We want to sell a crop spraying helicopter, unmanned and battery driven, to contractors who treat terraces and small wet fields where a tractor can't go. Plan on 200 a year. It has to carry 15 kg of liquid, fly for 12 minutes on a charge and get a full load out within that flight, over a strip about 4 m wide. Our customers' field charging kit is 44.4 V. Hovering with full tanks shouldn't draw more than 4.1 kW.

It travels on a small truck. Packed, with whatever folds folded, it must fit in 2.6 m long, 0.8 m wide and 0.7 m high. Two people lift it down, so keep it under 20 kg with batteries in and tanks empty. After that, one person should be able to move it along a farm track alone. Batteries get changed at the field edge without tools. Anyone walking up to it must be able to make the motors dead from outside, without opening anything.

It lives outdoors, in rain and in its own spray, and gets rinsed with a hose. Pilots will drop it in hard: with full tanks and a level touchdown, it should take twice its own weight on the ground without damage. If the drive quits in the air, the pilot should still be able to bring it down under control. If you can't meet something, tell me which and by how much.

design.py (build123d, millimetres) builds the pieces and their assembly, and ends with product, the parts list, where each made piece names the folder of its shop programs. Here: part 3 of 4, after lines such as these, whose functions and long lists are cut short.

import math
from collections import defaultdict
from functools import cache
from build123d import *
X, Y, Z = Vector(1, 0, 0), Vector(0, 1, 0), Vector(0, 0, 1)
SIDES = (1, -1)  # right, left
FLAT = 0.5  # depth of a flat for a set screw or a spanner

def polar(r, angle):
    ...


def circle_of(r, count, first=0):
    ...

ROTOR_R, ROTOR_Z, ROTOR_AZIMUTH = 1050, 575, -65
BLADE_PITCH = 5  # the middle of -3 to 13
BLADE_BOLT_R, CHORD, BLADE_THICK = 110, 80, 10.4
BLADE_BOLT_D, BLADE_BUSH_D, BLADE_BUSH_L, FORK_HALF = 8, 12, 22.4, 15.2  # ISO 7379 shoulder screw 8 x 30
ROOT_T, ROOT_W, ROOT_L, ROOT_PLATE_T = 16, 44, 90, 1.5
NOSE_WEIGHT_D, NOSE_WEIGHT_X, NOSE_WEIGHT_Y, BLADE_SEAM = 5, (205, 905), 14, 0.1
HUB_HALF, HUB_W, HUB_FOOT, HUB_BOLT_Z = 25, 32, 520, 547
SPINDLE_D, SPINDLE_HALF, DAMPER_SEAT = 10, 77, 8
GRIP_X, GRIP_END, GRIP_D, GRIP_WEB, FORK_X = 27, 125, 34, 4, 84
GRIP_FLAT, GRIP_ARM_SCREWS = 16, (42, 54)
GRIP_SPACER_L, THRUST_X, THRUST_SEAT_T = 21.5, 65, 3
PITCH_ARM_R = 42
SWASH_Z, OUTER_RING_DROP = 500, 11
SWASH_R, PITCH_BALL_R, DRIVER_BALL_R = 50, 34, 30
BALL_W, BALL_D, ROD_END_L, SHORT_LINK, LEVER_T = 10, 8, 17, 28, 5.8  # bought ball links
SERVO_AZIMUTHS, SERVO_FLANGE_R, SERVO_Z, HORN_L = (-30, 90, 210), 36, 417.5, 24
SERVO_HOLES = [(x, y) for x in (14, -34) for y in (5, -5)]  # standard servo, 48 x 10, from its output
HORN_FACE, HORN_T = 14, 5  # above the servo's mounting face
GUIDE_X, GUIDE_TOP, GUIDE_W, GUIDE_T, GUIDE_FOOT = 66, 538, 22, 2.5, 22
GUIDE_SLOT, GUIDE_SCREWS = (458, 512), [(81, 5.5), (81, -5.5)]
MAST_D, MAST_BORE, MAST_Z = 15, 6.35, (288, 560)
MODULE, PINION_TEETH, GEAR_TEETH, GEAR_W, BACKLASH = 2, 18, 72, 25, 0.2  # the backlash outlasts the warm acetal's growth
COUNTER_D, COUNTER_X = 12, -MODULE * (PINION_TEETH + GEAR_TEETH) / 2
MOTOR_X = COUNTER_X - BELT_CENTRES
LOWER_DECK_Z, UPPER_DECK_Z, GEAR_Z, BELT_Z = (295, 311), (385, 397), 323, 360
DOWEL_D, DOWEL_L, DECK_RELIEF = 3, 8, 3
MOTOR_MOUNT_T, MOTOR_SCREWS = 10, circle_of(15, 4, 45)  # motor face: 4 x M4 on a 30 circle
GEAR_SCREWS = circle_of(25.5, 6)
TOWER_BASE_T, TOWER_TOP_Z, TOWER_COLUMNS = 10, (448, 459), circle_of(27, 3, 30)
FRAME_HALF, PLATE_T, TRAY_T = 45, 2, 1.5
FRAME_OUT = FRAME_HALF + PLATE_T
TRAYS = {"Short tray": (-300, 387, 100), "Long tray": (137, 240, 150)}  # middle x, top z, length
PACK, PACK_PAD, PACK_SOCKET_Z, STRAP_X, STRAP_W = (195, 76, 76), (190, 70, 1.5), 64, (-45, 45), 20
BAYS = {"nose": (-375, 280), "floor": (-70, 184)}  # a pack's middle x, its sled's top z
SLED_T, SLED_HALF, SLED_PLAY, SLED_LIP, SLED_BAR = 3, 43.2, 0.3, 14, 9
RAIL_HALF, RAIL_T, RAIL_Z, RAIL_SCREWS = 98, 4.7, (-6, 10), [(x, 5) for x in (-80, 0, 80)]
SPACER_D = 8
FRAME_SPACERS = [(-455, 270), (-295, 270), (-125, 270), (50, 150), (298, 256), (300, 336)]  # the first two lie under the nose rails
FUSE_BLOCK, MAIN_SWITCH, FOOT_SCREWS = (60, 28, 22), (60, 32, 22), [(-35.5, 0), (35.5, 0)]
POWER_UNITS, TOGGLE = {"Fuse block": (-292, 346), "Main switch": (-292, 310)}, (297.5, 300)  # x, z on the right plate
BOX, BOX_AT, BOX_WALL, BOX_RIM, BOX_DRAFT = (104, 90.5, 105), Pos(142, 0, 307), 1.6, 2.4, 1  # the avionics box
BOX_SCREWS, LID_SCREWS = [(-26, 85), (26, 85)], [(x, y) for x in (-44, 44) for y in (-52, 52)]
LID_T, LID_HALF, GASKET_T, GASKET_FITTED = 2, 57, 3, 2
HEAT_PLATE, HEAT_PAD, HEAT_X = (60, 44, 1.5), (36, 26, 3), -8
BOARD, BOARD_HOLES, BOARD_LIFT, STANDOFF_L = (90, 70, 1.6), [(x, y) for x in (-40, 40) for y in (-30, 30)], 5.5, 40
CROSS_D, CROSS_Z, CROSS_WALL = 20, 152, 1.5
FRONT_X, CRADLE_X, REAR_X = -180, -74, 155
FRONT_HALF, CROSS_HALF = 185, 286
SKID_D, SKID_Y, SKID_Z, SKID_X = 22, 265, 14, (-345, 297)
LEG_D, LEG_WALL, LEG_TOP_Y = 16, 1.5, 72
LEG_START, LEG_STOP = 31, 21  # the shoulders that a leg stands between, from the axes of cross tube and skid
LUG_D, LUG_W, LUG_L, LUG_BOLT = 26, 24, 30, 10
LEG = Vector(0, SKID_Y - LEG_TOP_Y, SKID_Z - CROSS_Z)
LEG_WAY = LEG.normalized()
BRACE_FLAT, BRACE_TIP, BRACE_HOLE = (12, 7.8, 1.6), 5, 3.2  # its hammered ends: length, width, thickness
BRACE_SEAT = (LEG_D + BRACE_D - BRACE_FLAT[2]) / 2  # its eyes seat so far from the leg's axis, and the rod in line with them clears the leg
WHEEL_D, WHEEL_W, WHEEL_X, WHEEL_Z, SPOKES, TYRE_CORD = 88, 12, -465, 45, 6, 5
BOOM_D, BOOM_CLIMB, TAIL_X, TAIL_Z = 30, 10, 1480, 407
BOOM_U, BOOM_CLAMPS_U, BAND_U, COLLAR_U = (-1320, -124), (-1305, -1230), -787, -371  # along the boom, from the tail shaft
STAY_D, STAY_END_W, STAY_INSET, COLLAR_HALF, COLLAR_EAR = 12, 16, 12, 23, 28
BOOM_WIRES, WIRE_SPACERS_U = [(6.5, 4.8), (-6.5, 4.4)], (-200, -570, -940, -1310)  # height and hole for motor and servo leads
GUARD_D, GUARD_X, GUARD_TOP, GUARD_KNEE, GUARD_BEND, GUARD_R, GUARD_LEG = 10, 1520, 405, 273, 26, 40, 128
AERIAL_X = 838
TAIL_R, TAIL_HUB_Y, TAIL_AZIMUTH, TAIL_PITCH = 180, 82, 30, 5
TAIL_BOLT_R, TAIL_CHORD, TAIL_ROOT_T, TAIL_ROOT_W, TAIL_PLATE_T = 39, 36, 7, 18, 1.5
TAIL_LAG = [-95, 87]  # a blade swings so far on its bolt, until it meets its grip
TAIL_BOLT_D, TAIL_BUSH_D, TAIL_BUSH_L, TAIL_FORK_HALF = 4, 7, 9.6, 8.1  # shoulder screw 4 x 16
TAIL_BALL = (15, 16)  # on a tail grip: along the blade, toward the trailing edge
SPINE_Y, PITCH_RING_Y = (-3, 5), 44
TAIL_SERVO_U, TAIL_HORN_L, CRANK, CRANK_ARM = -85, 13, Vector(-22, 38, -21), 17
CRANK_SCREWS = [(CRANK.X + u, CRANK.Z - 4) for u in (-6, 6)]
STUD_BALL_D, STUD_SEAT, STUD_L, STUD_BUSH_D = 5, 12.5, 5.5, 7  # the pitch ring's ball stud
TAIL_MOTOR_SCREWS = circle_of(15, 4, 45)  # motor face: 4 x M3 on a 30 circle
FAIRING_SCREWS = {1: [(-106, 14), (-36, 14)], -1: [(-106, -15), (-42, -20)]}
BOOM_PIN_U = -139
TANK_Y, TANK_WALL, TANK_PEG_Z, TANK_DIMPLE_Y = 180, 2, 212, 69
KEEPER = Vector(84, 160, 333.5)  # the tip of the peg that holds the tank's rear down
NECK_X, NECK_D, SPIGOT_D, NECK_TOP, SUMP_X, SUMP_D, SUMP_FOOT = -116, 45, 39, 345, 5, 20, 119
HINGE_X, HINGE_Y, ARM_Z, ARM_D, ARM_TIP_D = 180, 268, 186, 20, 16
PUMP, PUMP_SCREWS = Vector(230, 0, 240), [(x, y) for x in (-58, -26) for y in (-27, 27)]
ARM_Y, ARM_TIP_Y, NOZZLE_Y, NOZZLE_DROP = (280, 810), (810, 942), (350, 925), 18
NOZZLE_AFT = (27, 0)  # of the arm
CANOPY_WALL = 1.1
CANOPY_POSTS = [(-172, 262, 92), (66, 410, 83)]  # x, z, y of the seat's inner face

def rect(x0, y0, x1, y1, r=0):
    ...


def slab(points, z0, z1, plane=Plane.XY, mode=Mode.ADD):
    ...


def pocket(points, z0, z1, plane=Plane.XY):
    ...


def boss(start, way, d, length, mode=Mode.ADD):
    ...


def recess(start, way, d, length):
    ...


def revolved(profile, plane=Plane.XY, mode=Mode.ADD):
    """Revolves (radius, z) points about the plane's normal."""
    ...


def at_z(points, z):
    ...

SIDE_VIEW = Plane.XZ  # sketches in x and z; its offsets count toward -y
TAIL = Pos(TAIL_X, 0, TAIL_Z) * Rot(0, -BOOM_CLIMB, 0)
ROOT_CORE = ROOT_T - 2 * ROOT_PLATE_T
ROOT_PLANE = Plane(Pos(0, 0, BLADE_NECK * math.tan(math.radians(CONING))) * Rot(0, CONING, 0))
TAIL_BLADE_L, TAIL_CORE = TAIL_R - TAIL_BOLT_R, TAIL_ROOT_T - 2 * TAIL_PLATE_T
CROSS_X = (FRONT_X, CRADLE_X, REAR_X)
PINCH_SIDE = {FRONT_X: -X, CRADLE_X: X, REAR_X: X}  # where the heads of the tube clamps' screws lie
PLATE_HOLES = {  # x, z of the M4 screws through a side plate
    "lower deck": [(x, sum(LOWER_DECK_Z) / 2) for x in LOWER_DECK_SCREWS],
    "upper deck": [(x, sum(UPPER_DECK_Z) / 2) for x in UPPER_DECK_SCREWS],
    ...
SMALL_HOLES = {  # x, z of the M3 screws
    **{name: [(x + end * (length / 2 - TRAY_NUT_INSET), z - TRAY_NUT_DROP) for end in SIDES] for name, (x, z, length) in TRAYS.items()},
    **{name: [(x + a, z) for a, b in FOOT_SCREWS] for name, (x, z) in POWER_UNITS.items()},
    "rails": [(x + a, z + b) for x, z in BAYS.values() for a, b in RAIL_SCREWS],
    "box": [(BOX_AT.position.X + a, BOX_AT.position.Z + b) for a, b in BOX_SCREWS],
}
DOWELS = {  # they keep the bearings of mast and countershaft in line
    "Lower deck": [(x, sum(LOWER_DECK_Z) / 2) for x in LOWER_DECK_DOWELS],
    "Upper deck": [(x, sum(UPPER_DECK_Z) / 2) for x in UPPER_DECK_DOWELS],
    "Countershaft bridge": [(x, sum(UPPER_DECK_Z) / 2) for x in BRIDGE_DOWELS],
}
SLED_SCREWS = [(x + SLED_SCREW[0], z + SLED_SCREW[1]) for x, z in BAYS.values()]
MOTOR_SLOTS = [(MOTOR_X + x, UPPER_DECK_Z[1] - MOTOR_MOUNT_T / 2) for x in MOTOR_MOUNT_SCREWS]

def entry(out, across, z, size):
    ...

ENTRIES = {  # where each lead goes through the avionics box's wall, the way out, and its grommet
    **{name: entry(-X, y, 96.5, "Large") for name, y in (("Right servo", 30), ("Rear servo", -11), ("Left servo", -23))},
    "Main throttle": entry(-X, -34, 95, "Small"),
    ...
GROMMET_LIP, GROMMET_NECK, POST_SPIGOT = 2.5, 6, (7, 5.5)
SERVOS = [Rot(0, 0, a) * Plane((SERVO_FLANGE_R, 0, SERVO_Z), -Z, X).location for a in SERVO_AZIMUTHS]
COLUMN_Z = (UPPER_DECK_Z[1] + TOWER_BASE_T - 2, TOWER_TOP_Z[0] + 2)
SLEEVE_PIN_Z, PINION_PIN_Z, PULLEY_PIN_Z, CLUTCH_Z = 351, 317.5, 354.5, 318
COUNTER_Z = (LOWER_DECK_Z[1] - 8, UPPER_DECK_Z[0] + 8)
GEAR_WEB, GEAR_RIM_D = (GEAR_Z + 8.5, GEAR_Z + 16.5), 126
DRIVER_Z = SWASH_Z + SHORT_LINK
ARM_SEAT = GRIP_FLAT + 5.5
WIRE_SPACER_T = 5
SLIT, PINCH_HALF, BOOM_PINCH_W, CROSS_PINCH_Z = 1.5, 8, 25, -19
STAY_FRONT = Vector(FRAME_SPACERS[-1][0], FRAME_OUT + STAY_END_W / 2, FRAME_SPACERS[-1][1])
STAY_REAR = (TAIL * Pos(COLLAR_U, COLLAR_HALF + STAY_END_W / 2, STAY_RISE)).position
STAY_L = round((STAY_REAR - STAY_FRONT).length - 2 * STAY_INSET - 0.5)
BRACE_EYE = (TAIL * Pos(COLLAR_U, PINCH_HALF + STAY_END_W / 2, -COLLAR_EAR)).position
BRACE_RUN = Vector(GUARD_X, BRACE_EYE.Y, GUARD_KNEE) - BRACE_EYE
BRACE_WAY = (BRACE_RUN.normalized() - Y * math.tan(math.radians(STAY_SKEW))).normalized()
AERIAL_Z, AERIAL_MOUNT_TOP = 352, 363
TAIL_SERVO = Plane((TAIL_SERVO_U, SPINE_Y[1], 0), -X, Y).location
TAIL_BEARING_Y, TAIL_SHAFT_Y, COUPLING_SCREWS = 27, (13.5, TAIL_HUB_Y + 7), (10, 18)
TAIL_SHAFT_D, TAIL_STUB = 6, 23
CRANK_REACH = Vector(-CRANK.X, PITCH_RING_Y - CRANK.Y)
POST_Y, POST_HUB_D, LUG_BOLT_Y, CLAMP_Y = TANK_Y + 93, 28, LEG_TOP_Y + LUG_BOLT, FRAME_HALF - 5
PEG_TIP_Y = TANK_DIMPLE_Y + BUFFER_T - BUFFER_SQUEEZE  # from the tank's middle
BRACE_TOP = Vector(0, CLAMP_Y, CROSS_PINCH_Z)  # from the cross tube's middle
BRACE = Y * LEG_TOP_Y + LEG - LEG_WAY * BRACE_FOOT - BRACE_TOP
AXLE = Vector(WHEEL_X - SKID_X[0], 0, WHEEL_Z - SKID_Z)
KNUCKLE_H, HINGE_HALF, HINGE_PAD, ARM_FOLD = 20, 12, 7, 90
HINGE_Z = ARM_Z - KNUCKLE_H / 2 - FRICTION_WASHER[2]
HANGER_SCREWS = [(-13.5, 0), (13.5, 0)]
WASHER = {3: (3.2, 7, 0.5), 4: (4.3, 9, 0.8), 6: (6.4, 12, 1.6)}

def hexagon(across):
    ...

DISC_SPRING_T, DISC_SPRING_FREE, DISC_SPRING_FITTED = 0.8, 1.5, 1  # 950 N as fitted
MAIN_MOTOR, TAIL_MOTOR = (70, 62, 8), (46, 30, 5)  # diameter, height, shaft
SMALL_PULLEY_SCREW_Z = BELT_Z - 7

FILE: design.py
@cache
def make_standoff():
    with BuildPart() as p:
        slab(hexagon(5.5), 0, STANDOFF_L)
        Hole(1.5)
    return p.part


@cache
def make_aerial():
    with BuildPart() as p:
        revolved([(0, 0), (28, 0), (28, 9, 6), (14, 12, 20), (0, 12)])
    return p.part


@cache
def make_status_lamp():
    """It sits on a frame spacer, whose axis is y."""
    with BuildPart() as p:
        slab([(-14, 0), (14, 0), (10, 20, 7), (-10, 20, 7)], -15, 15, SIDE_VIEW)
        recess((0, -15, 0), Y, SPACER_D + 0.1, 30)
    return p.part


PUMP_AXIS, PUMP_HEAD = 22, 16
STRAINER = PUMP + Vector(36, 0, PUMP_AXIS)
MANIFOLD = PUMP + Vector(0, 0, 2 * PUMP_AXIS + 14)
STRAINER_BARB, MANIFOLD_PORTS, MANIFOLD_HALF = (62, -22), (2, 18), 54


@cache
def make_pump():
    with BuildPart() as p:
        slab(rect(-PUMP_AXIS, 0, PUMP_AXIS, 2 * PUMP_AXIS, 8), -PUMP_HEAD, PUMP_HEAD, Plane.YZ)
        boss((-PUMP_HEAD, 0, PUMP_AXIS), -X, 36, 62)
        slab(rect(-64, -32, -20, 32, 4), 0, 3)
        slab(rect(-60, -8, -10, 8), 0, 8)
        recess((PUMP_HEAD, 0, PUMP_AXIS), -X, 10, 10)
        recess((0, 0, 2 * PUMP_AXIS), -Z, 10, 10)
        for spot in at_z(PUMP_SCREWS, 0):
            recess(spot, Z, 3.4, 3)
    return p.part


@cache
def make_strainer():
    y, z = STRAINER_BARB
    with BuildPart() as p:
        boss((0, -30, 0), Y, 28, 60)
        boss((0, -y - 8, 0), Y, 18, 2 * y + 16)
        boss((0, 0, 0), -X, 15, 20)
        boss((0, 0, 0), -X, 10, 29)
        for side in SIDES:
            boss((0, side * y, 0), -Z, 14, -z)
            recess((0, side * y, 0), -Z, 5, -z)
        recess((0, -y - 4, 0), Y, 12, 2 * y + 8)
        recess((0, 0, 0), -X, 6, 29)
    return p.part


@cache
def make_manifold():
    with BuildPart() as p:
        for x in MANIFOLD_PORTS:
            boss((x, -MANIFOLD_HALF, 0), Y, 14, 2 * MANIFOLD_HALF)
        slab(rect(-9, -12, 26, 12, 3), -14, 8)
        boss((0, 0, -14), -Z, 10, 9)
        for x in MANIFOLD_PORTS:
            recess((x, -MANIFOLD_HALF, 0), Y, 5, 2 * MANIFOLD_HALF)
        pocket(rect(-4, -4, 22, 4), -4, 4)
        recess((0, 0, 0), -Z, 6, 23)
    return p.part


@cache
def make_tank_cap():
    r = NECK_D / 2
    with BuildPart() as p:
        revolved([(0.6, 0), (r, 0), (r, -13), (r + 3.5, -13), (r + 3.5, 3, 2), (5, 3), (4, 6), (0.6, 6)])
        for spot in at_z(circle_of(r + 4.5, 16), -13):
            recess(spot, Z, 4, 17)
    return p.part


OUTLET_KNEE, OUTLET_WAY = Z * -9, (X - Z).normalized()
OUTLET = OUTLET_KNEE + OUTLET_WAY * 10


@cache
def make_tank_outlet():
    with BuildPart() as p:
        r = SUMP_D / 2
        revolved([(0, -16), (8, -16, 3), (8, -7), (r + 3, -3), (r + 3, 9), (r, 9), (r, 0), (0, 0)])
        boss(OUTLET_KNEE, OUTLET_WAY, 12, (OUTLET - OUTLET_KNEE).length)
        recess((0, 0, 0), -Z, 7, 11)
        recess(OUTLET_KNEE, OUTLET_WAY, 5, 12)
    return p.part


NOZZLE_INLET, NOZZLE_H = Vector(-30, 0, -18), 64


@cache
def make_nozzle_body():
    with BuildPart() as p:
        revolved([(0, 0), (17, 0), (20, -8, 6), (20, -30, 10), (25, -44, 10), (25, -NOZZLE_H), (0, -NOZZLE_H)])
        boss(NOZZLE_INLET, X, 13, 14)
        recess(NOZZLE_INLET, X, 5, 30)
        recess((0, 0, -14), -Z, 8, NOZZLE_H)
        recess((0, 0, -NOZZLE_H), Z, 30, 8)
        for spot in at_z(HANGER_SCREWS, 0):
            recess(spot, -Z, 3, 9)
    return p.part


@cache
def make_nozzle_cap():
    with BuildPart() as p:
        revolved([(4, 8), (15, 8), (15, 0), (24, 0), (22, -11, 6), (9, -19), (5, -23), (0.5, -23), (0.5, -20), (4, -16)])
    return p.part


@cache
def tube_plug(d, wall):
    with BuildPart() as p:
        revolved([(0, 3), (d / 2, 3, 2), (d / 2, 0), (d / 2 - wall + 0.2, 0), (d / 2 - wall + 0.2, -8), (d / 2 - wall - 1.5, -8), (d / 2 - wall - 1.5, 0), (0, 0)])
    return p.part


@cache
def make_boom_grommet():
    r = BOOM_D / 2
    with BuildPart() as p:
        revolved([(r - 3, -2), (r, -2), (r, 0), (r - 0.8, 0), (r - 0.8, 6), (r - 3, 6)])
    return p.part


@cache
def make_tyre():
    with BuildPart() as p:
        Torus(WHEEL_D / 2 - TYRE_CORD / 2, TYRE_CORD / 2)
    return p.part


# ---------------------------------------------------------------- places, joints and order of assembly

AT = defaultdict(list)  # each piece's places
BODIES = defaultdict(list, frame=[])
JOINS, JOINTS, LOOPS, ORDER = [], [], [], []
GROMMETS = {}  # each lead's grommet in the avionics box
HERE = Pos()

FASTENERS = {
    "Frame screw, thread lock": "ISO7380 M4x12",
    "Motor screw, thread lock": "ISO4762 M4x12",
    "Gear screw, thread lock": "ISO4762 M4x16",
    "Tower screw, thread lock": "ISO4762 M5x70",
    "Mast screw, thread lock": "ISO4762 M8x20",
    "Set screw, thread lock": "ISO4026 M4x6",
    "Shaft set screw, thread lock": "ISO4026 M3x4",
    "Deck dowel": "ISO2338 3x8",
    "Clinch nut": "CLINCH M3",
    "Insert M3": "INSERT M3x4",
    "Insert M4": "INSERT M4x6",
    "Button screw": "ISO7380 M3x10",
    "Lid screw": "ISO7380 M3x8",
    "Servo screw, thread lock": "ISO4762 M3x8",
    "Small screw, thread lock": "ISO7380 M3x6",
    "Guide screw, thread lock": "ISO4762 M3x8",
    "Ball screw, thread lock": "ISO4762 M3x16",
    "Hub bolt": "ISO4762 M5x40",
    "Hub nut": "ISO10511 M5",
    "Spindle screw, thread lock": "ISO4762 M6x16",
    "Washer M6": "ISO7089 M6",
    "Washer M4": "ISO7089 M4",
    "Washer M3": "ISO7089 M3",
    "Arm screw, thread lock": "ISO4762 M3x10",
    "Lock nut M6": "ISO10511 M6",
    "Lock nut M4": "ISO10511 M4",
    "Lock nut M3": "ISO10511 M3",
    "Jam nut": "ISO4035 M3",
    "Boom pinch screw, thread lock": "ISO4762 M4x16",
    "Tube pinch screw, thread lock": "ISO4762 M3x20",
    "Collar pinch screw, thread lock": "ISO4762 M4x35",
    "Front stay screw, thread lock": "ISO4762 M4x25",
    "Rear stay screw, thread lock": "ISO4762 M4x25",
    "Tail case screw, thread lock": "ISO4762 M3x16",
    "Tail grip screw, thread lock": "ISO4762 M4x8",
    "Fairing screw, thread lock": "ISO4762 M3x10",
    "Lug bolt": "ISO4762 M4x30",
    "Post bolt": "ISO4762 M4x35",
    "Brace screw, thread lock": "ISO7380 M3x10",
    "Axle bolt": "ISO4762 M6x55",
    "Hinge bolt": "ISO4762 M6x40",
    "Hinge nut": "ISO10511 M6",
    "Tray bolt": "ISO4762 M3x10",
    "Nozzle screw": "ISO4762 M3x10",
}
HIGH_TENSILE = ("Hub bolt", "Spindle screw, thread lock")  # class 12.9, zinc flake; the rest are A2-70


def on(origin, z, x=None):
    return Plane(origin=origin, x_dir=x, z_dir=z).location


def point(frame, spot):
    return (frame * Pos(Vector(spot))).position


def way_in(frame, way):
    return point(frame, way) - frame.position


def put(piece, body, *places):
    """Places copies of a piece on a body, and gives their names."""
    names = [f"{piece}-{len(AT[piece]) + k + 1}" for k in range(len(places))]
    AT[piece] += places
    BODIES[body] += names
    return names


def step(copies, way=None, travel=40):
    return {"put": copies, "from": way.normalized(), "travel": travel} if way else {"put": copies}


def group(name, steps):
    """A sub-assembly that is built aside."""
    ORDER.append({"group": name, "steps": steps})
    return ["@" + name]


def fasten(piece, body, spots, way, frame=HERE):
    """Screws, nuts or washers whose bearing faces lie at the spots, and which come from that way."""
    length = float((FASTENERS[piece] + "x8").split("x")[1])
    return step(put(piece, body, *(frame * on(spot, way) for spot in spots)), way_in(frame, way), length + 8)


def join(how, a, b):
    JOINS.extend([one, b[0], how] for one in a)


def joint(name, kind, parent, at, axis, **more):
    JOINTS.append({"name": name, "type": kind, "on": parent, "moves": name, "at": Vector(at), "axis": axis, **more})


def bearing(size, inner_body, outer_body, place, housing=None):
    """Both rings of a ball bearing; the outer is pressed into its housing, if one is named."""
    rings = put(f"Bearing {size} inner", inner_body, place) + put(f"Bearing {size} outer", outer_body, place)
    if housing:
        join("press", rings[1:], housing)
    return rings


def ball_screw(body, centre, axis):
    return fasten("Ball screw, thread lock", body, [centre + axis * BALL_W / 2], axis)


def ball_link(name, rod, first, second):
    """A rod with two ball ends, each given as (body, centre, axis of its screw)."""
    along = (second[1] - first[1]).normalized()
    steps = [step(put(rod, name, on((first[1] + second[1]) / 2, along)))]
    for (body, centre, axis), inward in ((first, along), (second, -along)):
        eye = on(centre, axis - inward * axis.dot(inward), inward)
        steps.append(fasten("Jam nut", name, [centre + inward * (ROD_END_L + 1.5)], -inward))
        steps.append(step(put("Rod end", name, eye) + put("Rod end ball", body, on(centre, axis)), -inward, 15))
    joint(name, "ball", first[0], first[1], along)
    LOOPS.append({"between": [name, second[0]], "type": "ball", "at": second[1], "axis": along})
    return group(name, steps)


def short_link(name, parent, pin, pin_axis, body, centre, axis):
    """A link with a pin eye on parent and a ball on body."""
    joint(name, "hinge", parent, pin, pin_axis)
    LOOPS.append({"between": [name, body], "type": "ball", "at": centre, "axis": axis})
    return put("Short link", name, on(centre, axis, pin - centre)) + put("Short link ball", body, on(centre, axis))


def plate_screws(side, *groups):
    return fasten("Frame screw, thread lock", "frame", [(x, side * FRAME_OUT, z) for spots in groups for x, z in spots], Y * side)


def small_plate_screws(side, *names):
    return fasten("Small screw, thread lock", "frame", [(x, side * FRAME_OUT, z) for name in names for x, z in SMALL_HOLES[name]], Y * side)


def pressed(piece, spots, way, into, frame=HERE):
    """Clinch nuts, heat-set inserts or dowels."""
    one = fasten(piece, "frame", spots, way, frame)
    join("press", one["put"], into)
    return one


def dowels(side):
    """Their holes are reamed through plate and block together, once the shafts turn freely."""
    return [pressed("Deck dowel", [(x, side * (FRAME_OUT - DOWEL_L), z) for x, z in spots], Y * side, [f"{deck}-1"]) for deck, spots in DOWELS.items()]


def buffer(tip, way, onto):
    cap = put("Tank buffer", "frame", on(tip, way))
    join("press", cap, onto)
    return step(cap, way)


def side_plate(side):
    """A side plate with its pack rails, and its canopy posts and tank pegs, which are screwed on from inside."""
    out, spots = Y * side, PLATE_HOLES["posts"]
    steps = [step(put("Side plate", "frame", SIDE_VIEW.offset(-FRAME_OUT if side > 0 else FRAME_HALF).location))]
    posts = [put(piece, "frame", on((x, side * FRAME_OUT, z), out))[0] for piece, (x, z) in zip(("Front canopy post", "Rear canopy post", "Tank peg", "Tank keeper"), spots)]
    steps += [step(posts, out), fasten("Frame screw, thread lock", "frame", [(x, side * FRAME_HALF, z) for x, z in spots], -out)]
    steps += [buffer((x, side * y, z), out, [post]) for post, (x, z), y in zip(posts[2:], spots[2:], (TANK_Y - PEG_TIP_Y, KEEPER.Y))]
    for x, z in BAYS.values():
        place = Pos(x, 0, z) * TURNED_TO[side]
        rail = put("Pack rail", "frame", place)
        steps.append(step(group(rail[0].lower(), [step(rail), pressed("Insert M3", [(a, FRAME_HALF, b) for a, b in RAIL_SCREWS], Y, rail, place)]), -out))
    return group(f"{SIDE_NAME[side]} plate", steps + [small_plate_screws(side, "rails")])


MAST = Rot(0, 0, ROTOR_AZIMUTH)
COUNTER = Pos(COUNTER_X, 0, 0) * Rot(0, 0, 180 / PINION_TEETH)
MOTOR = Pos(MOTOR_X, 0, UPPER_DECK_Z[1])

def build_transmission():
    joint("main rotor", "hinge", "frame", (0, 0, UPPER_DECK_Z[0]), -Z)
    joint("countershaft", "hinge", "frame", (COUNTER_X, 0, BELT_Z), -Z)
    joint("motor rotor", "hinge", "frame", MOTOR.position + Z * 20, -Z)

    lower, bridge, top = (put(piece, "frame", HERE) for piece in ("Lower deck", "Countershaft bridge", "Tower top"))
    mast_bearing = bearing("6002", "main rotor", "frame", Pos(0, 0, LOWER_DECK_Z[1] - 9), lower)
    counter_bearing = bearing("6001", "countershaft", "frame", Pos(COUNTER_X, 0, COUNTER_Z[0]), lower)
    lower = group("lower deck", [step(lower), step(mast_bearing, Z), step(counter_bearing, Z)])
    bridge = group("bridge", [step(bridge), step(bearing("6001", "countershaft", "frame", Pos(COUNTER_X, 0, UPPER_DECK_Z[0]), bridge), -Z)])
    top = group("tower top", [step(top), step(bearing("6002", "main rotor", "frame", Pos(0, 0, TOWER_TOP_Z[1] - 9), top), Z)])

    shaft, pinion, pulley = (put(piece, "countershaft", COUNTER) for piece in ("Countershaft", "Pinion", "Large pulley"))
    pins = put("Countershaft pin", "countershaft", *(COUNTER * on((0, -11, z), Y) for z in (PINION_PIN_Z, PULLEY_PIN_Z)))
    join("press", pins, shaft)
    join("press", ["Bearing 6001 inner-1", "Bearing 6001 inner-2"], shaft)  # a push fit on the ground shaft
    counter = group("countershaft", [step(shaft), step(pinion, -Z, 60), step(pulley, Z, 60), step(pins, way_in(COUNTER, Y), 60)])

    # The clutch lets the rotor overrun the gear; both are one body here, as they are under power
    hub, clutch = put("Gear hub", "main rotor", HERE), put("Roller clutch", "main rotor", Pos(0, 0, CLUTCH_Z))
    sleeve = put("Clutch sleeve", "main rotor", MAST)
    join("press", clutch, hub)
    gear = [step(hub), step(clutch, Z), step(put("Main gear", "main rotor", HERE), Z), fasten("Washer M4", "main rotor", at_z(GEAR_SCREWS, GEAR_WEB[1]), Z)]
    gear = group("main gear", gear + [fasten("Gear screw, thread lock", "main rotor", at_z(GEAR_SCREWS, GEAR_WEB[1] + WASHER[4][2]), Z), step(sleeve, -Z, 60)])

    motor = [step(put("Motor mount", "frame", MOTOR)), step(put("Main motor stator", "frame", MOTOR) + put("Main motor rotor", "motor rotor", MOTOR), Z, 60)]
    motor.append(fasten("Motor screw, thread lock", "frame", at_z(MOTOR_SCREWS, 4.5 - MOTOR_MOUNT_T), -Z, MOTOR))
    motor.append(step(put("Small pulley", "motor rotor", Pos(MOTOR_X, 0, 0)), -Z))
    motor = group("motor", motor + [fasten("Set screw, thread lock", "motor rotor", [Vector(MOTOR_X, 0, SMALL_PULLEY_SCREW_Z) + way * r], way) for way, r in ((X, 10 - FLAT), (Y, 10))])

    mast, pin = put("Mast", "main rotor", MAST), put("Sleeve pin", "main rotor", MAST * on((0, -16, SLEEVE_PIN_Z), Y))
    join("press", pin, mast)
    join("press", ["Bearing 6002 inner-1", "Bearing 6002 inner-2"], mast)  # a push fit on the ground shaft
    thrust = put("Mast thrust race", "frame", Pos(0, 0, MAST_Z[0] + 3)) + put("Mast thrust washer", "main rotor", Pos(0, 0, MAST_Z[0]))
    ORDER.extend(
        [
            step(side_plate(1)),
            step(lower, -Y),
            plate_screws(1, PLATE_HOLES["lower deck"]),
            step(counter, Z, 120),
            step(gear, X, 25) | {"path": [X * 6, -Y * 150]},
            step(motor, Z, 90),
            plate_screws(1, MOTOR_SLOTS),
            step(put("Toothed belt", "frame", Pos(COUNTER_X, 0, BELT_Z))) | {"in_place": "wound"},  # an endless belt, slipped over both pulleys
            step(bridge, Z),
            step(put("Upper deck", "frame", HERE), -Y, 120),
            plate_screws(1, PLATE_HOLES["bridge"], PLATE_HOLES["upper deck"]),
            step(put("Tower base", "frame", HERE), Z),
            step(put("Tower column", "frame", *(Pos(x, y, COLUMN_Z[0]) for x, y in TOWER_COLUMNS)), Z),
            step(top, Z),
            fasten("Tower screw, thread lock", "frame", at_z(TOWER_COLUMNS, TOWER_TOP_Z[1]), Z),
            step(mast, Z, 190),
            step(pin, way_in(MAST, -Y), 70),
            step(thrust, -Z, 180),
            step(put("Mast cap", "main rotor", Pos(0, 0, MAST_Z[0] - 5)), -Z, 180),
            fasten("Mast screw, thread lock", "main rotor", [(0, 0, MAST_Z[0] - 5)], -Z),
            step(put("Mast collar", "main rotor", Pos(0, 0, TOWER_TOP_Z[1])), Z, 120),
            fasten("Set screw, thread lock", "main rotor", [(0, MAST_D / 2 + 6, TOWER_TOP_Z[1] + 5)], Y),
        ]
    )


TRAY_AT = {name: Pos(x, 0, z) for name, (x, z, length) in TRAYS.items()}
UNIT_AT = {name: on((x, FRAME_OUT, z), Y, X) for name, (x, z) in POWER_UNITS.items()}
PILOT, RECEIVER, TAIL_CONTROLLER, REGULATOR, BACKUP = (56, 70, 18), (22, 40, 12), (60, 28, 14), (52, 28, 16), (25, 60, 20)
SHELF_AT = BOX_AT * Pos(0, 0, BOARD_LIFT + BOARD[2] + STANDOFF_L)
PILOT_AT, RECEIVER_AT = SHELF_AT * Pos(-8, 0, TRAY_T + 4), SHELF_AT * Pos(37, 0, TRAY_T)
TAIL_CONTROLLER_AT, REGULATOR_AT = TRAY_AT["Long tray"] * Pos(-38, 19, 0), TRAY_AT["Long tray"] * Pos(-38, -19, 0)
TOGGLE_AT, BACKUP_AT = on((TOGGLE[0], FRAME_HALF, TOGGLE[1]), Y, X), on((TOGGLE[0], -FRAME_HALF, TOGGLE[1] - 4), Y, X)


def taped(piece, place, onto):
    unit = put(piece, "frame", place)
    join("glue", unit, onto)  # double-sided foam tape
    return step(unit, way_in(place, Z))


def loaded_tray(name, piece, place, screws):
    """The steps that give a tray its clinch nuts and bolt a unit to it."""
    channel = put(name, "frame", TRAY_AT[name])
    nuts = [pressed("Clinch nut", [(x, side * (FRAME_HALF - TRAY_T), z) for x, z in SMALL_HOLES[name]], Y * -side, channel) for side in SIDES]
    bolts = [fasten("Tray bolt", "frame", at_z(screws, 3), Z, place), fasten("Lock nut M3", "frame", at_z(screws, -TRAY_T), -Z, place)]
    return [step(channel), *nuts, step(put(piece, "frame", place), Z), *bolts]


def avionics_box():
    """The box with its grommets and the board."""
    shell, plate = put("Avionics box", "frame", BOX_AT), put("Heat plate", "frame", BOX_AT * Pos(0, 0, BOX_WALL))
    join("glue", plate, shell)
    steps = [step(shell), pressed("Insert M3", at_z(LID_SCREWS, BOX[2]), Z, shell, BOX_AT)]
    steps += [step(plate, Z, 120), taped("Heat pad", BOX_AT * Pos(HEAT_X, 0, BOX_WALL + HEAT_PLATE[2]), plate) | {"travel": 120}]
    steps.append(step(put("Power board", "frame", BOX_AT * Pos(0, 0, BOARD_LIFT)), Z, 120))
    steps.append(step(put("Board standoff", "frame", *(SHELF_AT * Pos(x, y, -STANDOFF_L) for x, y in BOARD_HOLES)), Z, 120))
    steps.append(fasten("Button screw", "frame", at_z(BOARD_HOLES, 2), -Z, BOX_AT))
    for name, (spot, out, size) in ENTRIES.items():
        GROMMETS[name] = put(f"{size} lead grommet", "frame", BOX_AT * on(spot, out))
        steps.append(step(GROMMETS[name], out))
    return group("avionics box", steps)


def box_bolts(side):
    inside = entry(Y, *BOX_SCREWS[0], None)[0].Y - BOX_WALL
    return [fasten(piece, "frame", [(x, side * y, z) for x, z in SMALL_HOLES["box"]], Y * side * way) for piece, y, way in (("Button screw", FRAME_OUT, 1), ("Lock nut M3", inside, -1))]


def build_frame():
    controller = group("controller tray", loaded_tray("Short tray", "Speed controller", TRAY_AT["Short tray"], BOARD_HOLES))
    pump = loaded_tray("Long tray", "Pump", Pos(PUMP), PUMP_SCREWS)
    strainer, manifold = put("Strainer", "frame", Pos(STRAINER)), put("Manifold", "frame", Pos(MANIFOLD))
    join("press", strainer + manifold, ["Pump-1"])  # stems in the collets and O-rings of push-in ports
    pump += [step(strainer, X), step(manifold, Z), taped("Tail controller", TAIL_CONTROLLER_AT, ["Long tray-1"]), taped("Servo regulator", REGULATOR_AT, ["Long tray-1"])]

    for name, place in UNIT_AT.items():
        ORDER.extend([step(put(name, "frame", place), Y), fasten("Button screw", "frame", at_z(FOOT_SCREWS, -PLATE_T), -Z, place)])
        ORDER.append(fasten("Lock nut M3", "frame", at_z(FOOT_SCREWS, 3), Z, place))
    ORDER.extend([step(put("Arming switch", "frame", TOGGLE_AT), -Y), step(put("Switch nut", "frame", TOGGLE_AT * Pos(0, 0, PLATE_T)), Y)])
    ORDER.append(step(put("Frame spacer", "frame", *(on((x, -FRAME_HALF, z), Y) for x, z in FRAME_SPACERS)), -Y, 130))
    ORDER.append(step(put("Boom clamp", "frame", *(TAIL * on((u, 0, 0), X, Y) for u in BOOM_CLAMPS_U)), -Y, 130))
    ORDER.append(plate_screws(1, PLATE_HOLES["spacers"], PLATE_HOLES["boom clamps"]))
    for unit, name in ((controller, "Short tray"), (group("pump tray", pump), "Long tray")):
        ORDER.extend([step(unit, -Y, 150), small_plate_screws(1, name)])
    ORDER.extend([step(avionics_box(), -Y, 150), *box_bolts(1), step(side_plate(-1), -Y)])
    ORDER.append(plate_screws(-1, MOTOR_SLOTS, *(PLATE_HOLES[key] for key in ("lower deck", "bridge", "upper deck", "spacers", "boom clamps"))))
    ORDER.extend([small_plate_screws(-1, *TRAYS), *box_bolts(-1), *dowels(1), *dowels(-1), taped("Backup supply", BACKUP_AT, ["Side plate-2"]) | {"path": [Y * 5, X * 60]}])

    shelf = put("Avionics shelf", "frame", SHELF_AT)
    steps = [step(shelf), taped("Damping pad", PILOT_AT * Pos(0, 0, -4), shelf), taped("Flight controller", PILOT_AT, ["Damping pad-1"]), taped("Receiver", RECEIVER_AT, shelf)]
    ORDER.extend([step(group("avionics shelf", steps), Z, 90), fasten("Small screw, thread lock", "frame", at_z(BOARD_HOLES, TRAY_T), Z, SHELF_AT) | {"travel": 80}])
    for side in SIDES:
        ORDER.append(step(put("Tube clamp", "frame", *(on((x, side * CLAMP_Y, CROSS_Z), head.cross(Z), head) for x, head in PINCH_SIDE.items())), -Z, 60))
        ORDER.append(plate_screws(side, PLATE_HOLES["tube clamps"]))


SIDE_NAME = {1: "right", -1: "left"}
TURNED_TO = {1: HERE, -1: Rot(0, 0, 180)}


def cross_bolt(spot, piece="Lug bolt", width=LUG_W):
    """An M4 bolt and lock nut along x through a fitting and its cross tube."""
    ORDER.extend(fasten(one, "frame", [Vector(spot) + way * width / 2], way) for one, way in ((piece, -X), ("Lock nut M4", X)))


def plug(piece, body, spot, way, into):
    copy = put(piece, body, on(spot, way))
    join("press", copy, into)  # by its ribs, which are not drawn
    return step(copy, way)


def build_landing_gear():
    tubes = {}
    for k, (piece, x, half) in enumerate(zip(("Front cross tube", "Cradle tube", "Rear cross tube"), CROSS_X, (FRONT_HALF, CROSS_HALF, CROSS_HALF))):
        tubes[x] = put(piece, "frame", on((x, -half, CROSS_Z), Y, X))
        join("clamp", [f"Tube clamp-{k + 1}", f"Tube clamp-{k + 4}"], tubes[x])
        ORDER.append(step(tubes[x], -Y, 600))
    for x in (FRONT_X, REAR_X):
        middle, face = Vector(x, 0, CROSS_Z), PINCH_SIDE[x]
        for side in SIDES:
            frame = Pos(middle) * TURNED_TO[side]
            foot = frame * on(Y * LEG_TOP_Y + LEG, -LEG_WAY, X)
            leg = put("Leg", "frame", foot * Pos(0, 0, LEG_STOP))
            lug, tee = put("Leg lug", "frame", frame * Pos(0, LEG_TOP_Y)), put("Skid tee", "frame", foot)
            join("glue", lug + tee, leg)  # structural epoxy, cured in a jig
            join("glue", tee, [f"Skid-{1 + (side < 0)}"])  # structural epoxy
            down = way_in(frame, LEG_WAY)
            ORDER.append(step(group(leg[0].lower(), [step(leg), step(lug, -down), step(tee, down)]), Y * side, 260))
            cross_bolt(middle + Y * side * LUG_BOLT_Y)
            brace = on(point(frame, BRACE_TOP) + face * BRACE_SEAT, face, way_in(frame, BRACE))
            ORDER.extend([step(put("Leg brace", "frame", brace), face, 20), fasten("Brace screw, thread lock", "frame", [(BRACE.length, 0, BRACE_FLAT[2])], Z, brace)])
    for x, face in PINCH_SIDE.items():
        head = face * (BRACE_SEAT + BRACE_FLAT[2] * (x != CRADLE_X))
        ORDER.append(fasten("Tube pinch screw, thread lock", "frame", [head + (x, side * CLAMP_Y, CROSS_Z + CROSS_PINCH_Z) for side in SIDES], face))
    for side in SIDES:
        name, nose = f"{SIDE_NAME[side]} wheel", Vector(SKID_X[0], side * SKID_Y, SKID_Z)
        skid, bracket = put("Skid", "frame", on(nose, X)), put("Wheel bracket", "frame", Pos(nose))
        join("glue", bracket, skid)
        inward = Y * -side
        face = nose + AXLE + inward * 15
        hub = on(face + inward * (WHEEL_W / 2 + 0.3), Y, X)
        wheel, tyre = put("Wheel", name, hub), put("Tyre", name, hub)
        joint(name, "hinge", "frame", hub.position, -Y)
        end = face + inward * (WHEEL_W + 0.6)
        ORDER.extend([step(skid, -X, 700), step(bracket, -X), plug("Skid plug", "frame", (SKID_X[1], nose.Y, SKID_Z), X, skid)])
        ORDER.append(plug("Cross tube plug", "frame", (FRONT_X, side * FRONT_HALF, CROSS_Z), Y * side, tubes[FRONT_X]))
        tyre = step(tyre) | {"in_place": "wound"}  # stretched over the rim
        ORDER.append(step(group(name, [step(wheel), tyre, step(put("Wheel bush", "frame", on(face, inward)), inward)]), inward))
        ORDER.extend([fasten("Washer M6", "frame", [end], inward), fasten("Axle bolt", "frame", [end + inward * WASHER[6][2]], inward)])
        ORDER.append(fasten("Lock nut M6", "frame", [face - inward * 30], -inward))


def servo(name, place, horn_way, horn_piece, length, swing, ball_side, away):
    """A servo with its screws; gives their steps, the horn, its screw's step, and its ball as ball_link takes it."""
    out = way_in(place, Z)
    turned_horn = on(place.position, out, horn_way)
    steps = [step(put("Servo case", "frame", place) + put("Servo output", name, turned_horn), out), fasten("Servo screw, thread lock", "frame", at_z(SERVO_HOLES, 2.5), Z, place)]
    steps = [one | {"path": [out * 26.5, away * 130]} for one in steps]
    joint(name, "hinge", "frame", place.position + out * 10, out, range=[-swing, swing])
    ball = point(turned_horn, (length, 0, HORN_FACE + HORN_T / 2 + ball_side * (HORN_T + BALL_W) / 2))
    return steps, put(horn_piece, name, turned_horn), fasten("Small screw, thread lock", name, [(0, 0, HORN_FACE + HORN_T)], Z, place), (name, ball, out * ball_side)


SWASH_SERVOS = ("rear servo", "right servo", "left servo")
SWASH = MAST * Pos(0, 0, SWASH_Z)


def build_swashplate():
    centre, ring_z = SWASH.position, SWASH_Z - OUTER_RING_DROP
    joint("swash lift", "slide", "main rotor", centre, Z)  # the ball is also free to turn on the mast
    joint("swash tilt", "ball", "swash lift", centre, Z)
    joint("swash ring", "hinge", "swash tilt", (0, 0, ring_z), Z)
    roller = Vector(GUIDE_X + GUIDE_T / 2, 0, ring_z)
    joint("guide roller", "slide", "swash ring", roller, X)  # it also turns on its pin
    LOOPS.append({"between": ["frame", "guide roller"], "type": "slot", "at": roller, "axis": X, "along": Z})
    inner, outer = put("Swash inner ring", "swash tilt", SWASH), put("Swash outer ring", "swash ring", Pos(0, 0, ring_z))
    rings = bearing("6806", "swash tilt", "swash ring", Pos(0, 0, ring_z - 3.5))
    ball = put("Swash race", "swash tilt", SWASH) + put("Swash ball", "swash lift", SWASH)
    join("press", ball[:1], inner)
    join("glue", rings[:1], inner)
    join("glue", rings[1:], outer)
    ORDER.append(step(group("swashplate", [step(inner), step(ball, -Z), step(rings, -Z), step(outer, -Z)]), Z, 100))
    for k, (name, place) in enumerate(zip(SWASH_SERVOS, SERVOS)):
        out, arm = way_in(place, Z), Vector(polar(1, 120 * k))
        steps, lever, lever_screw, low = servo(name, place, Z.cross(out), "Servo horn", HORN_L, 35, -1, Z)  # full collective with full cyclic takes 34
        high = ("swash ring", arm * SWASH_R + Z * ring_z, arm)
        link = ball_link(f"{name} link", "Servo rod", low, high)
        ORDER.extend([*steps, step(group(f"{name} horn", [step(lever), step(link, -out), ball_screw(*low)]), out), lever_screw])
        ORDER.append(ball_screw(*high) if k else step(put("Guide pin", "swash ring", on(high[1] + X * BALL_W / 2, X)), X))
    guide = [step(put("Swash guide", "frame", HERE)), step(put("Guide roller", "guide roller", on(roller, X)), X) | {"path": [Z * (GUIDE_SLOT[0] - ring_z), X * 40]}]
    ORDER.append(step(group("swash guide", guide), X))
    ORDER.append(fasten("Guide screw, thread lock", "frame", at_z(GUIDE_SCREWS, UPPER_DECK_Z[1] + GUIDE_T), Z))


def blade_group(name, grip):
    root = grip * Pos(BLADE_BOLT_R, 0, 0)
    coned, up = root * ROOT_PLANE.location.inverse(), way_in(grip, Z)
    lower, upper = put("Main blade lower", name, coned), put("Main blade upper", name, coned)
    weight = put("Nose weight", name, coned * on((NOSE_WEIGHT_X[0], -NOSE_WEIGHT_Y, 0), X))
    plates = put("Root plate", name, root * Pos(0, 0, ROOT_CORE / 2), root * Pos(0, 0, -ROOT_T / 2))
    sleeve = put("Blade bush", name, root)
    join("glue", upper + weight + plates[1:] + sleeve, lower)
    join("glue", weight + plates[:1] + sleeve, upper)
    joint(name, "hinge", name.replace("lag", "pitch"), root.position, up, range=[-100, 100], holds_by=[plates[0], f"Blade grip-{len(AT['Blade bush'])}"])
    steps = [step(lower), *(step(one, way_in(coned, Z)) for one in (weight, upper))]
    return group(name, steps + [step(sleeve, up), step(plates[:1], up), step(plates[1:], -up)])


HEAD_SIDES = [MAST * Rot(0, 0, turn) * Pos(0, 0, ROTOR_Z) for turn in (0, 180)]
GRIPS = [side * Rot(-BLADE_PITCH, 0, 0) for side in HEAD_SIDES]


def build_head():
    rotor, head = "main rotor", HEAD_SIDES[0]
    steps = [step(put("Rotor hub", rotor, head))]
    steps += [step(put("Head damper", rotor, side * on((HUB_HALF - DAMPER_SEAT, 0, 0), X)), way_in(side, X)) for side in HEAD_SIDES]
    steps.append(step(put("Spindle", rotor, head * on((0, 0, 0), X)), way_in(head, X), 120))  # it rocks a little in its dampers, with no joint here
    links = []
    for k, (side, grip) in enumerate(zip(HEAD_SIDES, GRIPS), 1):
        name, out, across, x = f"blade {k} pitch", way_in(side, X), way_in(side, Y), GRIP_X + GRIP_WEB
        along = lambda x: grip * Pos(x, 0, 0) * Rot(0, 90, 0)
        joint(name, "hinge", rotor, point(side, X * 45), -out)
        body = put("Blade grip", name, along(0))
        parts = [step(body), step(bearing("6900", rotor, name, along(x), body), out, 110), step(put("Grip spacer", name, along(x + 6)), out, 110)]
        parts += [step(bearing("6900", rotor, name, along(x + 6 + GRIP_SPACER_L), body), out, 110), step(put("Thrust seat", name, along(THRUST_X)), out, 110)]
        parts.append(step(put("Grip thrust race", name, along(THRUST_X + THRUST_SEAT_T)) + put("Grip thrust washer", rotor, along(SPINDLE_HALF - 2.5)), out, 110))
        parts += [step(put("Pitch arm", name, grip), way_in(grip, -Y)), fasten("Arm screw, thread lock", name, [(s, -ARM_SEAT, 0) for s in GRIP_ARM_SCREWS], -Y, grip)]
        steps.append(step(put("Damper spacer", rotor, along(HUB_HALF)), out, 50))
        steps += [step(group(f"grip {k}", parts), out, 80), fasten("Washer M6", rotor, [X * SPINDLE_HALF], X, side) | {"travel": 80}]
        steps.append(fasten("Spindle screw, thread lock", rotor, [X * (SPINDLE_HALF + WASHER[6][2])], X, side) | {"travel": 90})

        arm, pivot = f"driver arm {k}", Vector(0, 0, DRIVER_Z)
        joint(arm, "hinge", rotor, pivot + across * (HUB_W / 2 + 3), across)
        ball, pin = ("swash tilt", SWASH.position + out * DRIVER_BALL_R, out), pivot + out * DRIVER_BALL_R
        parts = [step(put("Driver arm", arm, on(pivot, Z, out))), step(short_link(f"driver link {k}", arm, pin, across, *ball), -across)]
        parts.append(step(put("Shoulder screw", arm, on(pin - across * 3, -across)), -across))
        links += [step(group(arm, parts), out, 130), step(put("Shoulder screw", rotor, on(pivot + across * (HUB_W / 2 + 6), across)), across), ball_screw(*ball)]
    for k, (side, grip) in enumerate(zip(HEAD_SIDES, GRIPS), 1):
        ahead = way_in(side, -Y)
        high, low = (f"blade {k} pitch", point(grip, -Y * PITCH_ARM_R), way_in(side, -X)), ("swash tilt", SWASH.position + ahead * PITCH_BALL_R, ahead)
        links += [step(ball_link(f"pitch link {k}", "Pitch rod", high, low), ahead), ball_screw(*high), ball_screw(*low)]
    ORDER.append(step(group("head", steps), Z, 60))
    ORDER.extend([fasten("Hub bolt", rotor, [(0, HUB_W / 2, HUB_BOLT_Z)], Y, MAST), fasten("Hub nut", rotor, [(0, -HUB_W / 2, HUB_BOLT_Z)], -Y, MAST), *links])


def root_bolt(piece, body, root, half, m):
    """A shoulder screw through a fork; its nut squeezes the fork before it reaches the shoulder."""
    bolt = step(put(piece, body, root * Pos(0, 0, half)), way_in(root, Z), 50)
    return [bolt, fasten(f"Washer M{m}", body, [Z * -half], -Z, root) | {"travel": 20}, fasten(f"Lock nut M{m}", body, [Z * -(half + WASHER[m][2])], -Z, root)]


def build_blades():
    for k, grip in enumerate(GRIPS, 1):
        ORDER.append(step(blade_group(f"blade {k} lag", grip), way_in(grip, X), 60))
        ORDER.extend(root_bolt("Blade bolt", f"blade {k} pitch", grip * Pos(BLADE_BOLT_R, 0), FORK_HALF, 6))


AFT, TAIL_UP = way_in(TAIL, X), way_in(TAIL, Z)
TAIL_ROTOR = TAIL * on((0, TAIL_HUB_Y, 0), -Y, X) * Rot(0, 0, TAIL_AZIMUTH - BOOM_CLIMB)
TAIL_SHAFT = on(TAIL.position, Y, way_in(TAIL_ROTOR, Y))  # x points to the set screws


def build_boom():
    boom = put("Tail boom", "frame", TAIL * on((BOOM_U[0], 0, 0), X, Y))
    band, collar = put("Boom band", "frame", TAIL * on((BAND_U - 11, 0, 0), X)), put("Stay collar", "frame", TAIL * on((COLLAR_U, 0, 0), X, Y))
    join("clamp", ["Boom clamp-1", "Boom clamp-2"] + collar, boom)
    join("glue", band, boom)
    grommet = put("Boom grommet", "frame", AT["Tail boom"][0])
    spacers = put("Wire spacer", "frame", *(TAIL * on((u - WIRE_SPACER_T / 2, 0, 0), X, Y) for u in WIRE_SPACERS_U))
    join("press", grommet + spacers, boom)
    steps = [step(boom), *(step([one], -AFT, u - BOOM_U[0] + 30) for one, u in zip(spacers, WIRE_SPACERS_U)), step(grommet, -AFT)]
    ORDER.extend([step(group("boom", steps), AFT, 160), fasten("Boom pinch screw, thread lock", "frame", [(u, PINCH_HALF, BOOM_PINCH_W) for u in BOOM_CLAMPS_U], Y, TAIL)])
    ORDER.extend([step(band, AFT, 700), step(collar, AFT, 300)])
    stays = []
    for side in SIDES:
        a, b = (Vector(q.X, side * q.Y, q.Z) for q in (STAY_FRONT, STAY_REAR))
        along, level = (b - a).normalized(), Vector(b.X - a.X, 0, b.Z - a.Z)
        stays += put("Boom stay", "frame", on((a + b) / 2 - along * STAY_L / 2, along))
        ends = put("Stay end", "frame", on(a, Y * side, level), on(b, Y * -side, -level))
        join("glue", ends, stays[-1:])
        ORDER.append(step(group(f"{SIDE_NAME[side]} stay", [step(stays[-1:]), step(ends[:1], -along), step(ends[1:], along)]), Y * side))
        for piece, eye in (("Front stay screw, thread lock", a), ("Rear stay screw, thread lock", b)):
            ORDER.append(fasten(piece, "frame", [eye + Y * side * STAY_END_W / 2], Y * side))
    mount, aerial = put("Aerial mount", "frame", HERE), put("Satellite aerial", "frame", Pos(AERIAL_X, 0, AERIAL_Z))
    lamp = put("Status lamp", "frame", Pos(STAY_FRONT.X, 0, STAY_FRONT.Z))
    join("glue", stays + aerial, mount)
    join("glue", lamp, [f"Frame spacer-{len(FRAME_SPACERS)}"])
    ORDER.extend(step(unit, Z) for unit in (mount, aerial, lamp))


def build_tail():
    rotor, motor = "tail rotor", TAIL * on((0, SPINE_Y[0], 0), -Y, X)
    joint(rotor, "hinge", "frame", point(TAIL, Y * TAIL_BEARING_Y), Y)
    body, housing = put("Tail case", "frame", TAIL), put("Tail housing", "frame", TAIL * on((0, 0, 0), Y, X))
    join("glue", body, ["Tail boom-1"])
    bell = put("Tail motor rotor", rotor, TAIL_SHAFT * on((0, 0, SPINE_Y[0]), -Z, X))
    drive = [step(put("Tail motor stator", "frame", motor) + bell), *(step(put(piece, rotor, TAIL_SHAFT), Y) for piece in ("Tail coupling", "Tail shaft"))]
    join("glue", bell + ["Tail shaft-1"], ["Tail coupling-1"])  # retaining compound
    drive = group("tail motor", drive + [fasten("Shaft set screw, thread lock", rotor, [(d / 2 - FLAT + 4, 0, y) for d, y in zip((TAIL_MOTOR[2], TAIL_SHAFT_D), COUPLING_SCREWS)], X, TAIL_SHAFT)])
    housing = group("tail housing", [step(housing), step(bearing("696", rotor, "frame", TAIL_SHAFT * Pos(0, 0, TAIL_BEARING_Y), housing), -Y)])
    steps = [step(body), step(drive, -Y, 120), step(housing, Y, 100)]
    steps.append(fasten("Tail case screw, thread lock", "frame", [(u, SPINE_Y[1] + 3, w) for u, w in TAIL_MOTOR_SCREWS], Y, TAIL))
    steps.append(step(put("Crank bracket", "frame", TAIL), Y, 100))
    steps.append(fasten("Tail case screw, thread lock", "frame", [(u, SPINE_Y[0], w) for u, w in CRANK_SCREWS], -Y, TAIL))
    mounting, lever, lever_screw, front = servo("tail servo", TAIL * TAIL_SERVO, -TAIL_UP, "Tail horn", TAIL_HORN_L, 19, 1, Y)  # tail pitch -15 to 25
    ORDER.append(step(group("tail unit", steps + mounting), AFT, 60))
    ORDER.append(fasten("Set screw, thread lock", "frame", [(BOOM_PIN_U, BOOM_D / 2 + 4, 0)], Y, TAIL))

    guard, lug = put("Tail guard", "frame", Pos(GUARD_X, 0, GUARD_TOP)), put("Guard lug", "frame", Pos(GUARD_X, 0, GUARD_KNEE))
    brace, eye = put("Guard brace", "frame", on(BRACE_EYE + BRACE_WAY * STAY_INSET, BRACE_WAY)), put("Stay end", "frame", on(BRACE_EYE, Y, BRACE_RUN))
    join("glue", body + lug, guard)
    join("glue", lug + eye, brace)
    ORDER.append(step(group("guard", [step(guard), step(lug, Z, 160), step(brace, -BRACE_WAY), step(eye, -BRACE_WAY)]), -Z))
    ORDER.append(fasten("Collar pinch screw, thread lock", "frame", [BRACE_EYE + Y * STAY_END_W / 2], Y))
    for side in SIDES:
        ORDER.append(step(put(f"Fairing {SIDE_NAME[side]}", "frame", TAIL), Y * side, 110))
        ORDER.append(fasten("Fairing screw, thread lock", "frame", [(u, SPINE_Y[side > 0] + side * 5.5, w) for u, w in FAIRING_SCREWS[side]], Y * side, TAIL) | {"travel": 40})

    pivot, ring_at = point(TAIL, CRANK), point(TAIL, Y * PITCH_RING_Y)
    joint("bellcrank", "hinge", "frame", pivot + TAIL_UP * 3, TAIL_UP)
    joint("tail slider", "turn-slide", rotor, ring_at, Y)
    joint("pitch ring", "hinge", "tail slider", ring_at, Y)
    LOOPS.append({"between": ["bellcrank", "pitch ring"], "type": "slot", "at": ring_at - TAIL_UP * (STUD_SEAT + STUD_L), "axis": Y, "along": TAIL_UP})
    rear = ("bellcrank", point(TAIL, CRANK + Vector(0, -CRANK_ARM, 0.1 + LEVER_T + BALL_W / 2)), TAIL_UP)
    linkage = [step(lever), step(ball_link("tail pushrod", "Tail rod", front, rear), Y), ball_screw(*front)]
    crank, socket = put("Bellcrank", "bellcrank", TAIL * Pos(CRANK + Z * 0.1)), put("Crank bush", "bellcrank", TAIL * Pos(CRANK + CRANK_REACH + Z * 0.1))
    join("glue", socket, crank)
    linkage += [step(group("bellcrank", [step(crank), step(socket, TAIL_UP)]), -TAIL_UP)]
    linkage += [fasten("Washer M3", "bellcrank", [rear[1] + TAIL_UP * BALL_W / 2], TAIL_UP), ball_screw("bellcrank", rear[1] + TAIL_UP * WASHER[3][2], TAIL_UP)]
    slider, spider = put("Tail slider", "tail slider", TAIL_SHAFT), put("Tail spider", "tail slider", TAIL_ROTOR * Pos(0, 0, SHORT_LINK))
    collar, stud = put("Pitch ring", "pitch ring", on(ring_at, Y, -AFT)), put("Ball stud", "pitch ring", on(ring_at - TAIL_UP * STUD_SEAT, -TAIL_UP))
    join("glue", spider, slider)
    rings = bearing("688", "tail slider", "pitch ring", TAIL_SHAFT * Pos(0, 0, PITCH_RING_Y - 2.5))
    join("glue", rings[1:], collar)  # retaining compound
    linkage.append(step(group("pitch slider", [step(collar), step(rings, Y), step(slider, -Y), step(spider, Y), step(stud, -TAIL_UP)]), TAIL_UP))
    ORDER.append(step(group("pitch linkage", linkage), Y, 90))
    ORDER.extend([lever_screw, step(put("Shoulder screw", "frame", on(pivot + TAIL_UP * 6, TAIL_UP)), TAIL_UP, 60)])

    steps, links = [step(put("Tail hub", rotor, TAIL_ROTOR * Rot(0, 90, 0)))], []
    for k in (1, 2):
        name, side = f"tail blade {k} pitch", TAIL_ROTOR * Rot(0, 0, 180 * (k - 1))
        grip, out, behind = side * Rot(-TAIL_PITCH, 0, 0), way_in(side, X), way_in(side, Y)
        joint(name, "hinge", rotor, point(side, X * 15), -out)
        holder = put("Tail grip", name, grip)
        parts = [step(holder)] + [step(bearing("MR126", rotor, name, grip * on((x, 0, 0), X), holder), out, 50) for x in (10, 14)]
        parts.append(step(put("Tail shim", name, grip * on((TAIL_STUB - 5, 0, 0), X)), out, 50))
        parts.append(step(put("Tail thrust race", name, grip * on((TAIL_STUB - 4.5, 0, 0), X)) + put("Tail thrust washer", rotor, grip * on((TAIL_STUB - 1.5, 0, 0), X)), out, 50))
        steps += [step(group(f"tail grip {k}", parts), out), fasten("Washer M4", rotor, [X * TAIL_STUB], X, side) | {"travel": 40}]
        steps += [fasten("Tail grip screw, thread lock", rotor, [X * (TAIL_STUB + WASHER[4][2])], X, side) | {"travel": 40}]
        root, face = grip * Pos(TAIL_BOLT_R, 0), way_in(grip, Z)
        lag = f"tail blade {k} lag"
        core, sleeve = put("Tail blade", lag, root), put("Tail blade bush", lag, root)
        plates = put("Tail root plate", lag, root * Pos(0, 0, TAIL_CORE / 2), root * Pos(0, 0, -TAIL_ROOT_T / 2))
        join("glue", plates + sleeve, core)  # epoxy on primed nylon; the bolt through the bush takes the pull
        joint(lag, "hinge", name, root.position, face, range=TAIL_LAG, holds_by=plates[:1] + holder)
        steps.append(step(group(f"tail blade {k}", [step(core), step(sleeve, face), step(plates[:1], face), step(plates[1:], -face)]), out))
        steps += root_bolt("Tail blade bolt", name, root, TAIL_FORK_HALF, 3)
        ball, eye = (name, point(side, TAIL_BALL), -out), point(side, (*TAIL_BALL, SHORT_LINK))
        links += [step(short_link(f"tail link {k}", "tail slider", eye, behind, *ball), behind), ball_screw(*ball)]
        links.append(step(put("Shoulder screw", "tail slider", on(eye + behind * 3, behind)), behind))
    ORDER.append(step(group("tail rotor", steps), Y))
    ORDER.extend([fasten("Set screw, thread lock", rotor, [Y * (TAIL_SHAFT_D / 2 - FLAT + 6)], Y, TAIL_ROTOR), *links])

def build_spray_gear():
    for side in SIDES:
        out, place, name = Y * side, Pos(0, side * TANK_Y), f"{SIDE_NAME[side]} spray arm"
        shell, neck = put("Tank", "frame", place), put("Tank neck", "frame", place * Pos(NECK_X, 0, NECK_TOP - 13))
        outlet = put("Tank outlet", "frame", place * Pos(SUMP_X, 0, SUMP_FOOT))
        join("weld", neck + outlet, shell)  # spin-welded
        tank = [step(shell), step(neck, Z), step(outlet, -Z), step(put("Tank cap", "frame", place * Pos(NECK_X, 0, NECK_TOP)), Z)]
        ORDER.append(step(group(f"{SIDE_NAME[side]} tank", tank), out, 220))
        spot = Vector(CRADLE_X, side * POST_Y, CROSS_Z)
        post = put("Tank post", "frame", Pos(spot) * TURNED_TO[side])
        ORDER.append(step(group(post[0].lower(), [step(post), buffer((CRADLE_X, side * (TANK_Y + PEG_TIP_Y), TANK_PEG_Z), -out, post)]), out, 60))
        cross_bolt(spot, "Post bolt", POST_HUB_D + 1)
        hinge = Vector(HINGE_X, side * HINGE_Y, HINGE_Z)
        base = put("Hinge base", "frame", Pos(hinge))
        ORDER.append(step(base, out, 70))
        cross_bolt((REAR_X, side * HINGE_Y, CROSS_Z))
        for x, into in ((CRADLE_X, "Cradle tube-1"), (REAR_X, "Rear cross tube-1")):
            ORDER.append(plug("Cross tube plug", "frame", (x, side * CROSS_HALF, CROSS_Z), out, [into]))

        along = lambda y: Vector(HINGE_X, side * y, ARM_Z)
        knuckle, reducer = put("Arm knuckle", name, on(along(HINGE_Y), Z * side, X)), put("Arm reducer", name, on(along(ARM_Y[1]), out))
        arm, tip = put("Spray arm", name, on(along(ARM_Y[0]), out)), put("Arm tip", name, on(along(ARM_TIP_Y[0]), out))
        inner, outer = (put(piece, name, Pos(along(y))) for piece, y in zip(("Inner hanger", "Outer hanger"), NOZZLE_Y))
        join("glue", knuckle + inner + reducer, arm)
        join("glue", reducer + outer, tip)
        steps = [step(arm), step(inner, -out, 100), step(knuckle, -out, 60), step(reducer, out), step(tip, out), step(outer, out), plug("Arm plug", name, along(ARM_TIP_Y[1]), out, tip)]
        for y, aft in zip(NOZZLE_Y, NOZZLE_AFT):
            top = Pos(along(y) + X * aft - Z * NOZZLE_DROP)
            steps += [step(put("Nozzle body", name, top), -Z), fasten("Nozzle screw", name, at_z(HANGER_SCREWS, 3), Z, top)]
            steps.append(step(put("Nozzle cap", name, top * Pos(0, 0, -NOZZLE_H)), -Z))
        washer, cheek = put("Friction washer", "frame", Pos(hinge)), along(HINGE_Y) + Z * KNUCKLE_H / 2
        ORDER.extend([step(washer, Z, 15), step(group(name, steps), out + X, 70), step(put("Wide washer", "frame", Pos(cheek)), Z, 15)])
        ORDER.append(fasten("Hinge bolt", "frame", [hinge - Z * HINGE_PAD], -Z))
        top = cheek + Z * WASHER[6][2]  # the disc spring gives 3 N m of friction, against 0.9 from wind and manoeuvres
        ORDER.extend([step(put("Disc spring", "frame", Pos(top)), Z, 15), fasten("Hinge nut", "frame", [top + Z * DISC_SPRING_FITTED], Z)])
        joint(name, "hinge", "frame", hinge, Z * -side, range=[0, ARM_FOLD], holds_by=washer + knuckle)


SLED_AT = {name: Pos(x, -SLED_PLAY, z) for name, (x, z) in BAYS.items()}  # drawn against the left plate by its screw
PACK_AT = {name: SLED_AT[name] * Pos(0, 0, PACK_PAD[2]) * TURNED_TO[side] for name, side in zip(BAYS, SIDES)}  # their sockets face each other


def close_box():
    rim = BOX_AT * Pos(0, 0, BOX[2])
    gasket = put("Lid gasket", "frame", rim)
    join("glue", gasket, ["Avionics box-1"])
    ORDER.extend([step(gasket, Z), step(put("Avionics lid", "frame", rim), Z), fasten("Lid screw", "frame", at_z(LID_SCREWS, GASKET_FITTED + LID_T), Z, rim)])


def build_packs_and_canopy():
    for (name, place), (x, z) in zip(SLED_AT.items(), SLED_SCREWS):
        sled, pad, pack = put("Pack sled", "frame", place), put("Pack pad", "frame", place), put("Battery pack", "frame", PACK_AT[name])
        straps = put("Battery strap", "frame", *(place * Pos(s, 0) for s in STRAP_X))
        join("glue", pad, sled)  # self-adhesive
        join("tie", straps, pack)  # drawn tight through a buckle and closed on themselves
        steps = [step(sled), pressed("Insert M4", [(x, -FRAME_HALF, z)], -Y, sled), step(pad, Z), step(pack, Z), step(straps) | {"in_place": "tied"}]
        ORDER.extend([step(group(f"{name} pack", steps), -X, 560), step(put("Sled screw", "frame", on((x, -FRAME_OUT, z), -Y)), -Y, 20) | {"path": [-Y * 12, -X * 120]}])
    halves, steps, screws = [], [], []
    for side in SIDES:
        halves += put(f"Canopy {SIDE_NAME[side]}", "frame", HERE)
        grommets = put("Grommet", "frame", *(on((x, side * (y - GROMMET_NECK), z), Y * side) for x, z, y in CANOPY_POSTS))
        steps += [step(halves[-1:], Y * side), step(grommets, Y * side)]
        screws.append(step(put("Thumb screw", "frame", *(on((x, side * (y + CANOPY_WALL + GROMMET_LIP), z), Y * side) for x, z, y in CANOPY_POSTS)), Y * side) | {"path": [Y * side * 28, -X * 70, Y * side * 200]})
    join("glue", halves[:1], halves[1:])  # a butt seam with a strip of glass tape inside, which is not drawn
    ORDER.append(step(group("canopy", steps), -X, 650))
    ORDER.extend(screws)


build_transmission()
build_swashplate()
build_frame()
build_landing_gear()
build_head()
build_boom()
build_tail()
close_box()
build_spray_gear()
build_packs_and_canopy()
build_blades()
